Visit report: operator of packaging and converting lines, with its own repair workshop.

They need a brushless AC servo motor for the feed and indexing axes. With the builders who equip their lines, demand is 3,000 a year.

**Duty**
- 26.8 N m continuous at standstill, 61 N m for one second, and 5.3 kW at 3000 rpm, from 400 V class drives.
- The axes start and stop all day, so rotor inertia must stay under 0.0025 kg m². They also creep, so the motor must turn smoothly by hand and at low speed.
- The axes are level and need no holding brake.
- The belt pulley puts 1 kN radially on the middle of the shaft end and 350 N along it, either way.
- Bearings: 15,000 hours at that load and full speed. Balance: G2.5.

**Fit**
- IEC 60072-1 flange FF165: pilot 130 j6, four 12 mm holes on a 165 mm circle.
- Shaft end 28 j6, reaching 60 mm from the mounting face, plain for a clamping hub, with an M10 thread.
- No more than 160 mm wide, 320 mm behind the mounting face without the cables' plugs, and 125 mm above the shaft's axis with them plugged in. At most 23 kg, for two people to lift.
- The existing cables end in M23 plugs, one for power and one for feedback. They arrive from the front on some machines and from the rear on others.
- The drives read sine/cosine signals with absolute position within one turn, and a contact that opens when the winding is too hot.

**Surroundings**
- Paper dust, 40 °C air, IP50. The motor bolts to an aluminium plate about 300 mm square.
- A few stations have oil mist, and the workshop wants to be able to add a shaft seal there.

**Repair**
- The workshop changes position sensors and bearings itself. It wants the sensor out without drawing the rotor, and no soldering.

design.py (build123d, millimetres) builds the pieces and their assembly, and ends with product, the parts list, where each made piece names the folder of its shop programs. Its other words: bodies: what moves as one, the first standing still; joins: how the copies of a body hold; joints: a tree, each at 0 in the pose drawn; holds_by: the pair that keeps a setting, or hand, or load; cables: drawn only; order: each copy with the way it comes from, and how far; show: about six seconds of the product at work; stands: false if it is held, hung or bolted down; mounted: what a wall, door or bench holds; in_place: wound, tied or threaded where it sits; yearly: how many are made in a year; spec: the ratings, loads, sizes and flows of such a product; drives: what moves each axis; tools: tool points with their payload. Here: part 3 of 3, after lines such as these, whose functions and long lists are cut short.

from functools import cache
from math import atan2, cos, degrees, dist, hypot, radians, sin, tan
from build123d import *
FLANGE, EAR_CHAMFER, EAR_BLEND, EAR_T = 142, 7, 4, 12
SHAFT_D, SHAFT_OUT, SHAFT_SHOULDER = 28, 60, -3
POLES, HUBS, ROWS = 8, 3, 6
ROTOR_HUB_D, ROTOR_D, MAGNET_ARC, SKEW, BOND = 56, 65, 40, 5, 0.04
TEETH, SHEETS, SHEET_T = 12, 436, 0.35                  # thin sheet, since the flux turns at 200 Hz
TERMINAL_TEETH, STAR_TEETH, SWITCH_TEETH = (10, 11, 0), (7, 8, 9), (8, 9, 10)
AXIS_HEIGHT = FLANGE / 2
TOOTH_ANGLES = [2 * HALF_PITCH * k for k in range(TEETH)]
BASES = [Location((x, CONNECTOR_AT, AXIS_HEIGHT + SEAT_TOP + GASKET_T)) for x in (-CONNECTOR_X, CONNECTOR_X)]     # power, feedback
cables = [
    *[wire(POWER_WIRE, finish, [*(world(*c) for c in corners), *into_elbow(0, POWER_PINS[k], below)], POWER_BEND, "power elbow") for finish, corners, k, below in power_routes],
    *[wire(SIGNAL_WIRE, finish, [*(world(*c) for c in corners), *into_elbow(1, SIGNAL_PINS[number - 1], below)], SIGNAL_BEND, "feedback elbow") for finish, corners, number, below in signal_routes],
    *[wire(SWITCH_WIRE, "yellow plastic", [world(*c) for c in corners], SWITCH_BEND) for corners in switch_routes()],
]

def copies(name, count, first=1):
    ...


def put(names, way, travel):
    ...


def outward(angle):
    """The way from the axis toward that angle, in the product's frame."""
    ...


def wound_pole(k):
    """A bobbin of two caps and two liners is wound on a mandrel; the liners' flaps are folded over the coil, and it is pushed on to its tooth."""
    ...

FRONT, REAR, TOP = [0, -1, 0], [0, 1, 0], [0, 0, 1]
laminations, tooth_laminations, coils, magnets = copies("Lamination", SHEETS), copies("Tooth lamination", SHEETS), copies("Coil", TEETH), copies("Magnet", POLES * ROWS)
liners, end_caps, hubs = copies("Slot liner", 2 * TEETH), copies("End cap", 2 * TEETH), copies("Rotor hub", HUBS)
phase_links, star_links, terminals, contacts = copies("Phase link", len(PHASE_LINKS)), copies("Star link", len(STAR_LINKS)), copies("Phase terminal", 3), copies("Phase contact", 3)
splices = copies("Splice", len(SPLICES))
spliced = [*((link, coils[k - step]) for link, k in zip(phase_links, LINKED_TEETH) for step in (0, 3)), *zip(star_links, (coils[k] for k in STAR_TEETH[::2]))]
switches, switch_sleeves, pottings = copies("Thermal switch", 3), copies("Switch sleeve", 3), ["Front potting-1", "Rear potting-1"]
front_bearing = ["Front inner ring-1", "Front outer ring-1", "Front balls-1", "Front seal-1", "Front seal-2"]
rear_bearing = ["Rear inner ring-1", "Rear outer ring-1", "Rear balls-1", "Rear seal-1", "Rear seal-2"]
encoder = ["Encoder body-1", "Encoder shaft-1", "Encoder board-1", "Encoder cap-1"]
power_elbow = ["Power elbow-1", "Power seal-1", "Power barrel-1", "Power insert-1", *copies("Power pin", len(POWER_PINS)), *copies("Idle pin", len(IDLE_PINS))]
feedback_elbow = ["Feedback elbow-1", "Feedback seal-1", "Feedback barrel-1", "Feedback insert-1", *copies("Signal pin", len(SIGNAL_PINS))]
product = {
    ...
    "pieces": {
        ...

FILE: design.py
        "Earth washer": {"bought": "DIN137 M4"},
    },
    "bodies": {
        "frame": ["Housing-1"],
        "rotor": ["Shaft-1", *copies("Key", 2), *hubs, *magnets, "Rotor band-1", *copies("Balance ring", 2), "Front inner ring-1", "Rear inner ring-1", "Shaft circlip-1", "Rotor circlip-1",
                  "Encoder shaft-1", "Encoder screw-1"],
        "power elbow": power_elbow,
        "feedback elbow": feedback_elbow,
    },
    "joins": [
        *[[a, b, "glue"] for stack in (laminations, tooth_laminations) for a, b in zip(stack, stack[1:])],      # bonding varnish
        *[[sheet, "Housing-1", "press"] for sheet in laminations],                # shrunk in, with the housing at 200 C
        [tooth_laminations[SHEETS // 2], laminations[SHEETS // 2], "glue"],
        *[[potting, "Housing-1", "glue"] for potting in pottings],
        *[[cap, pottings[k % 2], "glue"] for k, cap in enumerate(end_caps)],
        *[[cap, liner, "glue"] for k, cap in enumerate(end_caps) for liner in liners[k - k % 2:][:2]],
        *[[coil, liner, "glue"] for coil, liner in zip(coils, liners[::2])],
        *[[switch, sleeve, "glue"] for switch, sleeve in zip(switches, switch_sleeves)],
        *[[sleeve, end_caps[2 * k + 1], "glue"] for sleeve, k in zip(switch_sleeves, SWITCH_TEETH)],
        ["Link tray-1", "Rear potting-1", "glue"], ["Switch header-1", "Link tray-1", "glue"],
        *[[sleeve, part, "crimp"] for sleeve, pair in zip(splices, spliced) for part in pair],
        *[["Star splice-1", part, "crimp"] for part in (*star_links, coils[STAR_TEETH[1]])],
        *[[terminal, coils[k], "crimp"] for terminal, k in zip(terminals, TERMINAL_TEETH)],
        *[[contact, "Phase plug-1", "press"] for contact in contacts],
        ["Front outer ring-1", "Front bell-1", "press"], ["Dowel-1", "Housing-1", "press"],
        *[[ring, "Shaft-1", "press"] for ring in [*hubs, *copies("Balance ring", 2), "Front inner ring-1", "Rear inner ring-1"]],
        *[[magnet, hubs[k * HUBS // len(magnets)], "glue"] for k, magnet in enumerate(magnets)],
        *[["Rotor band-1", magnet, "glue"] for magnet in magnets],
        # Squeezed 17 %, the O-ring keeps the outer ring from turning but lets it slide with the heat
        ["Bearing O-ring-1", "Rear outer ring-1", "press"], ["Bearing O-ring-1", "Rear bell-1", "press"],
        ["Encoder plug-1", "Encoder board-1", "press"], ["Switch plug-1", "Switch header-1", "press"],      # contacts and a friction latch hold each
        ["Nameplate-1", "Housing-1", "glue"],
        *[[label, "Housing-1", "glue"] for label in copies("Warning label", 2)],
    ],
    "joints": [
        {"name": "shaft", "type": "hinge", "on": "frame", "moves": "rotor", "at": [0, 0, AXIS_HEIGHT], "axis": REAR},
        # A receptacle may be turned 180 degrees either way; inward, it meets its neighbour first.
        {"name": "power swivel", "type": "hinge", "on": "frame", "moves": "power elbow", "at": list(BASES[0].position), "axis": [0, 0, -1], "range": [-25, 180],
         "holds_by": ["Power seal-1", "Power base-1"]},
        {"name": "feedback swivel", "type": "hinge", "on": "frame", "moves": "feedback elbow", "at": list(BASES[1].position), "axis": TOP, "range": [-25, 180],
         "holds_by": ["Feedback seal-1", "Feedback base-1"]},
    ],
    # With the magnets at 100 C, 96 turns a phase give 27.2 N m at 21 A (zero-to-peak) and 69 N m at 60 A; 5.3 kW at 3000 rpm asks for 360 V.
    "drives": [{"joint": "shaft", "by": ["Coil-1", "Magnet-1"], "rated": 26.8, "peak": 61, "speed": 3000 * 6, "brake": False}],
    "tools": [{"on": "Shaft-1", "at": [0, -SHAFT_OUT / 2, AXIS_HEIGHT], "payload_kg": 100}],       # 1 kN radial, at the middle of the shaft end
    "cables": cables,
    "order": [
        {"put": ["Housing-1"]},
        {"group": "stator", "steps": [
            {"put": tooth_laminations[:1]},
            *[put(sheet, REAR, 2) for sheet in tooth_laminations[1:]],
            *[step for k in range(TEETH) for step in wound_pole(k)],
            {"group": "yoke", "steps": [{"put": laminations[:1]}, *[put(sheet, REAR, 2) for sheet in laminations[1:]]]},
            put("@yoke", FRONT, 170),       # warmed to 120 C, over the dovetails
            *[step for k, switch, sleeve in zip(SWITCH_TEETH, switches, switch_sleeves) for step in (
                {"group": f"switch {k}", "steps": [{"put": [sleeve]}, put(switch, outward(TOOTH_ANGLES[k]), 20)]}, put(f"@switch {k}", outward(TOOTH_ANGLES[k]), 25))],
            put("Link tray-1", REAR, 15),
            put([*phase_links, *star_links], REAR, 15),
            put([*splices, "Star splice-1"], REAR, 15),
            put([*terminals, "Switch header-1"], REAR, 15),
        ]},
        put("@stator", REAR, 189),          # the yoke's tongue runs in the housing's groove
        {"put": pottings, "in_place": "poured"},        # under vacuum, round a mandrel in the bore
        put("Dowel-1", REAR, 15),
        {"group": "rotor", "steps": [
            {"put": ["Shaft-1"]},
            put("Key-1", TOP, 10), put("Key-2", [0, 0, -1], 10),
            put("Balance ring-1", REAR, 195),
            *[put(hub, REAR, 190) for hub in hubs],
            put("Balance ring-2", REAR, 40), put("Rotor circlip-1", REAR, 35),
            *[put(magnets[row * POLES + pole], outward(360 / POLES * pole + SKEW * (row // 2 - 1)), 10) for row in range(ROWS) for pole in range(POLES)],
            {"put": ["Rotor band-1"], "in_place": "wound"},      # then the rotor is magnetised in a coil that is clocked to the dimple, and balanced
            put(rear_bearing, REAR, 25),
            {"group": "front end", "steps": [
                {"put": ["Front bell-1"]},
                put(front_bearing, REAR, 30),
                put("Bearing retainer-1", REAR, 10), put(copies("Retainer screw", 4), REAR, 20),
                put("Bell O-ring-1", REAR, 20),
            ]},
            put("@front end", FRONT, 100),
            put("Shaft circlip-1", FRONT, 75),
        ]},
        put("@rotor", FRONT, 230),          # held between two centres, the rear one on a quill through the stator, against the magnets' side pull
        put(copies("Front screw", 8), FRONT, 30),
        {"group": "rear end", "steps": [
            {"put": ["Rear bell-1"]},
            put("Wave spring-2", FRONT, 25), put("Wave spring-1", FRONT, 25),      # greased, so that they stay
            put("Bearing O-ring-1", FRONT, 12),
            put("Bell O-ring-2", FRONT, 10),
        ]},
        put("@rear end", REAR, 30),       # no wire passes the bell: the potted terminals and header stand through its floor
        put(copies("Rear screw", 4), REAR, 55),
        {"group": "feedback unit", "steps": [
            {"put": encoder},
            put("Torque support-1", FRONT, 30),
            put(copies("Support screw", 4), FRONT, 25),
            put("Encoder plug-1", [1, 0, 0], 12),
        ]},
        put("@feedback unit", REAR, 50),
        put("Encoder screw-1", REAR, 60),
        put(copies("Support washer", 2), REAR, 30), put(copies("Post screw", 2), REAR, 35),
        put("Earth lug-1", REAR, 35), put("Earth washer-1", REAR, 35), put("Earth screw-1", REAR, 40),
        put(copies("Connector gasket", 2), TOP, 10),
        # A receptacle comes in one piece and is wired on the bench; its wires are fed in through the seat, and its elbow is swivelled half a turn to reach the front screws
        put(["Power base-1", "Feedback base-1"], TOP, 15),
        put(copies("Connector screw", 8), TOP, 30),
        put(power_elbow, TOP, 20), put(feedback_elbow, TOP, 20),
        {"group": "phase plug", "steps": [{"put": ["Phase plug-1"]}, put(contacts, REAR, 20)]},
        put("@phase plug", REAR, 40), put("Support washer-3", REAR, 30), put("Post screw-3", REAR, 35),
        put("Switch plug-1", REAR, 35),
        {"group": "cover", "steps": [{"put": ["Rear cover-1"]}, put("Cover O-ring-1", FRONT, 10)]},
        put("@cover", REAR, 15),
        put(copies("Cover screw", 4), REAR, 15),
        put("Nameplate-1", [-1, 0, 0], 5),
        put("Warning label-1", [-1, 0, 0], 5), put("Warning label-2", [1, 0, 0], 5),
    ],
    "show": [
        {"move": {"power swivel": 120, "feedback swivel": 120}, "seconds": 0.8},
        {"move": {"power swivel": 0, "feedback swivel": 0}, "seconds": 0.8},
        {"move": {"shaft": 90}, "seconds": 0.6},
        {"move": {"shaft": -180}, "seconds": 0.8},
        {"move": {"shaft": 1440}, "seconds": 3},
    ],
    "mounted": ["Front bell-1"],
    "stands": False,
    "spec": {
        "size": [FLANGE, SHAFT_OUT + 275, 182], "grams": 20200, "volts": 400, "ip": 50,
        "mates": [["Front bell-1", "PCD 165"], ["Shaft-1", "M10"]],
        "loads": [{"on": "Shaft-1", "newtons": 1000, "way": [0, 0, -1], "at": [0, -SHAFT_OUT / 2, AXIS_HEIGHT]}, {"joint": "shaft", "newton_metres": 61},
                  {"on": "Shaft-1", "newtons": 350, "way": REAR, "at": [0, -SHAFT_OUT, AXIS_HEIGHT]}],
    },
}
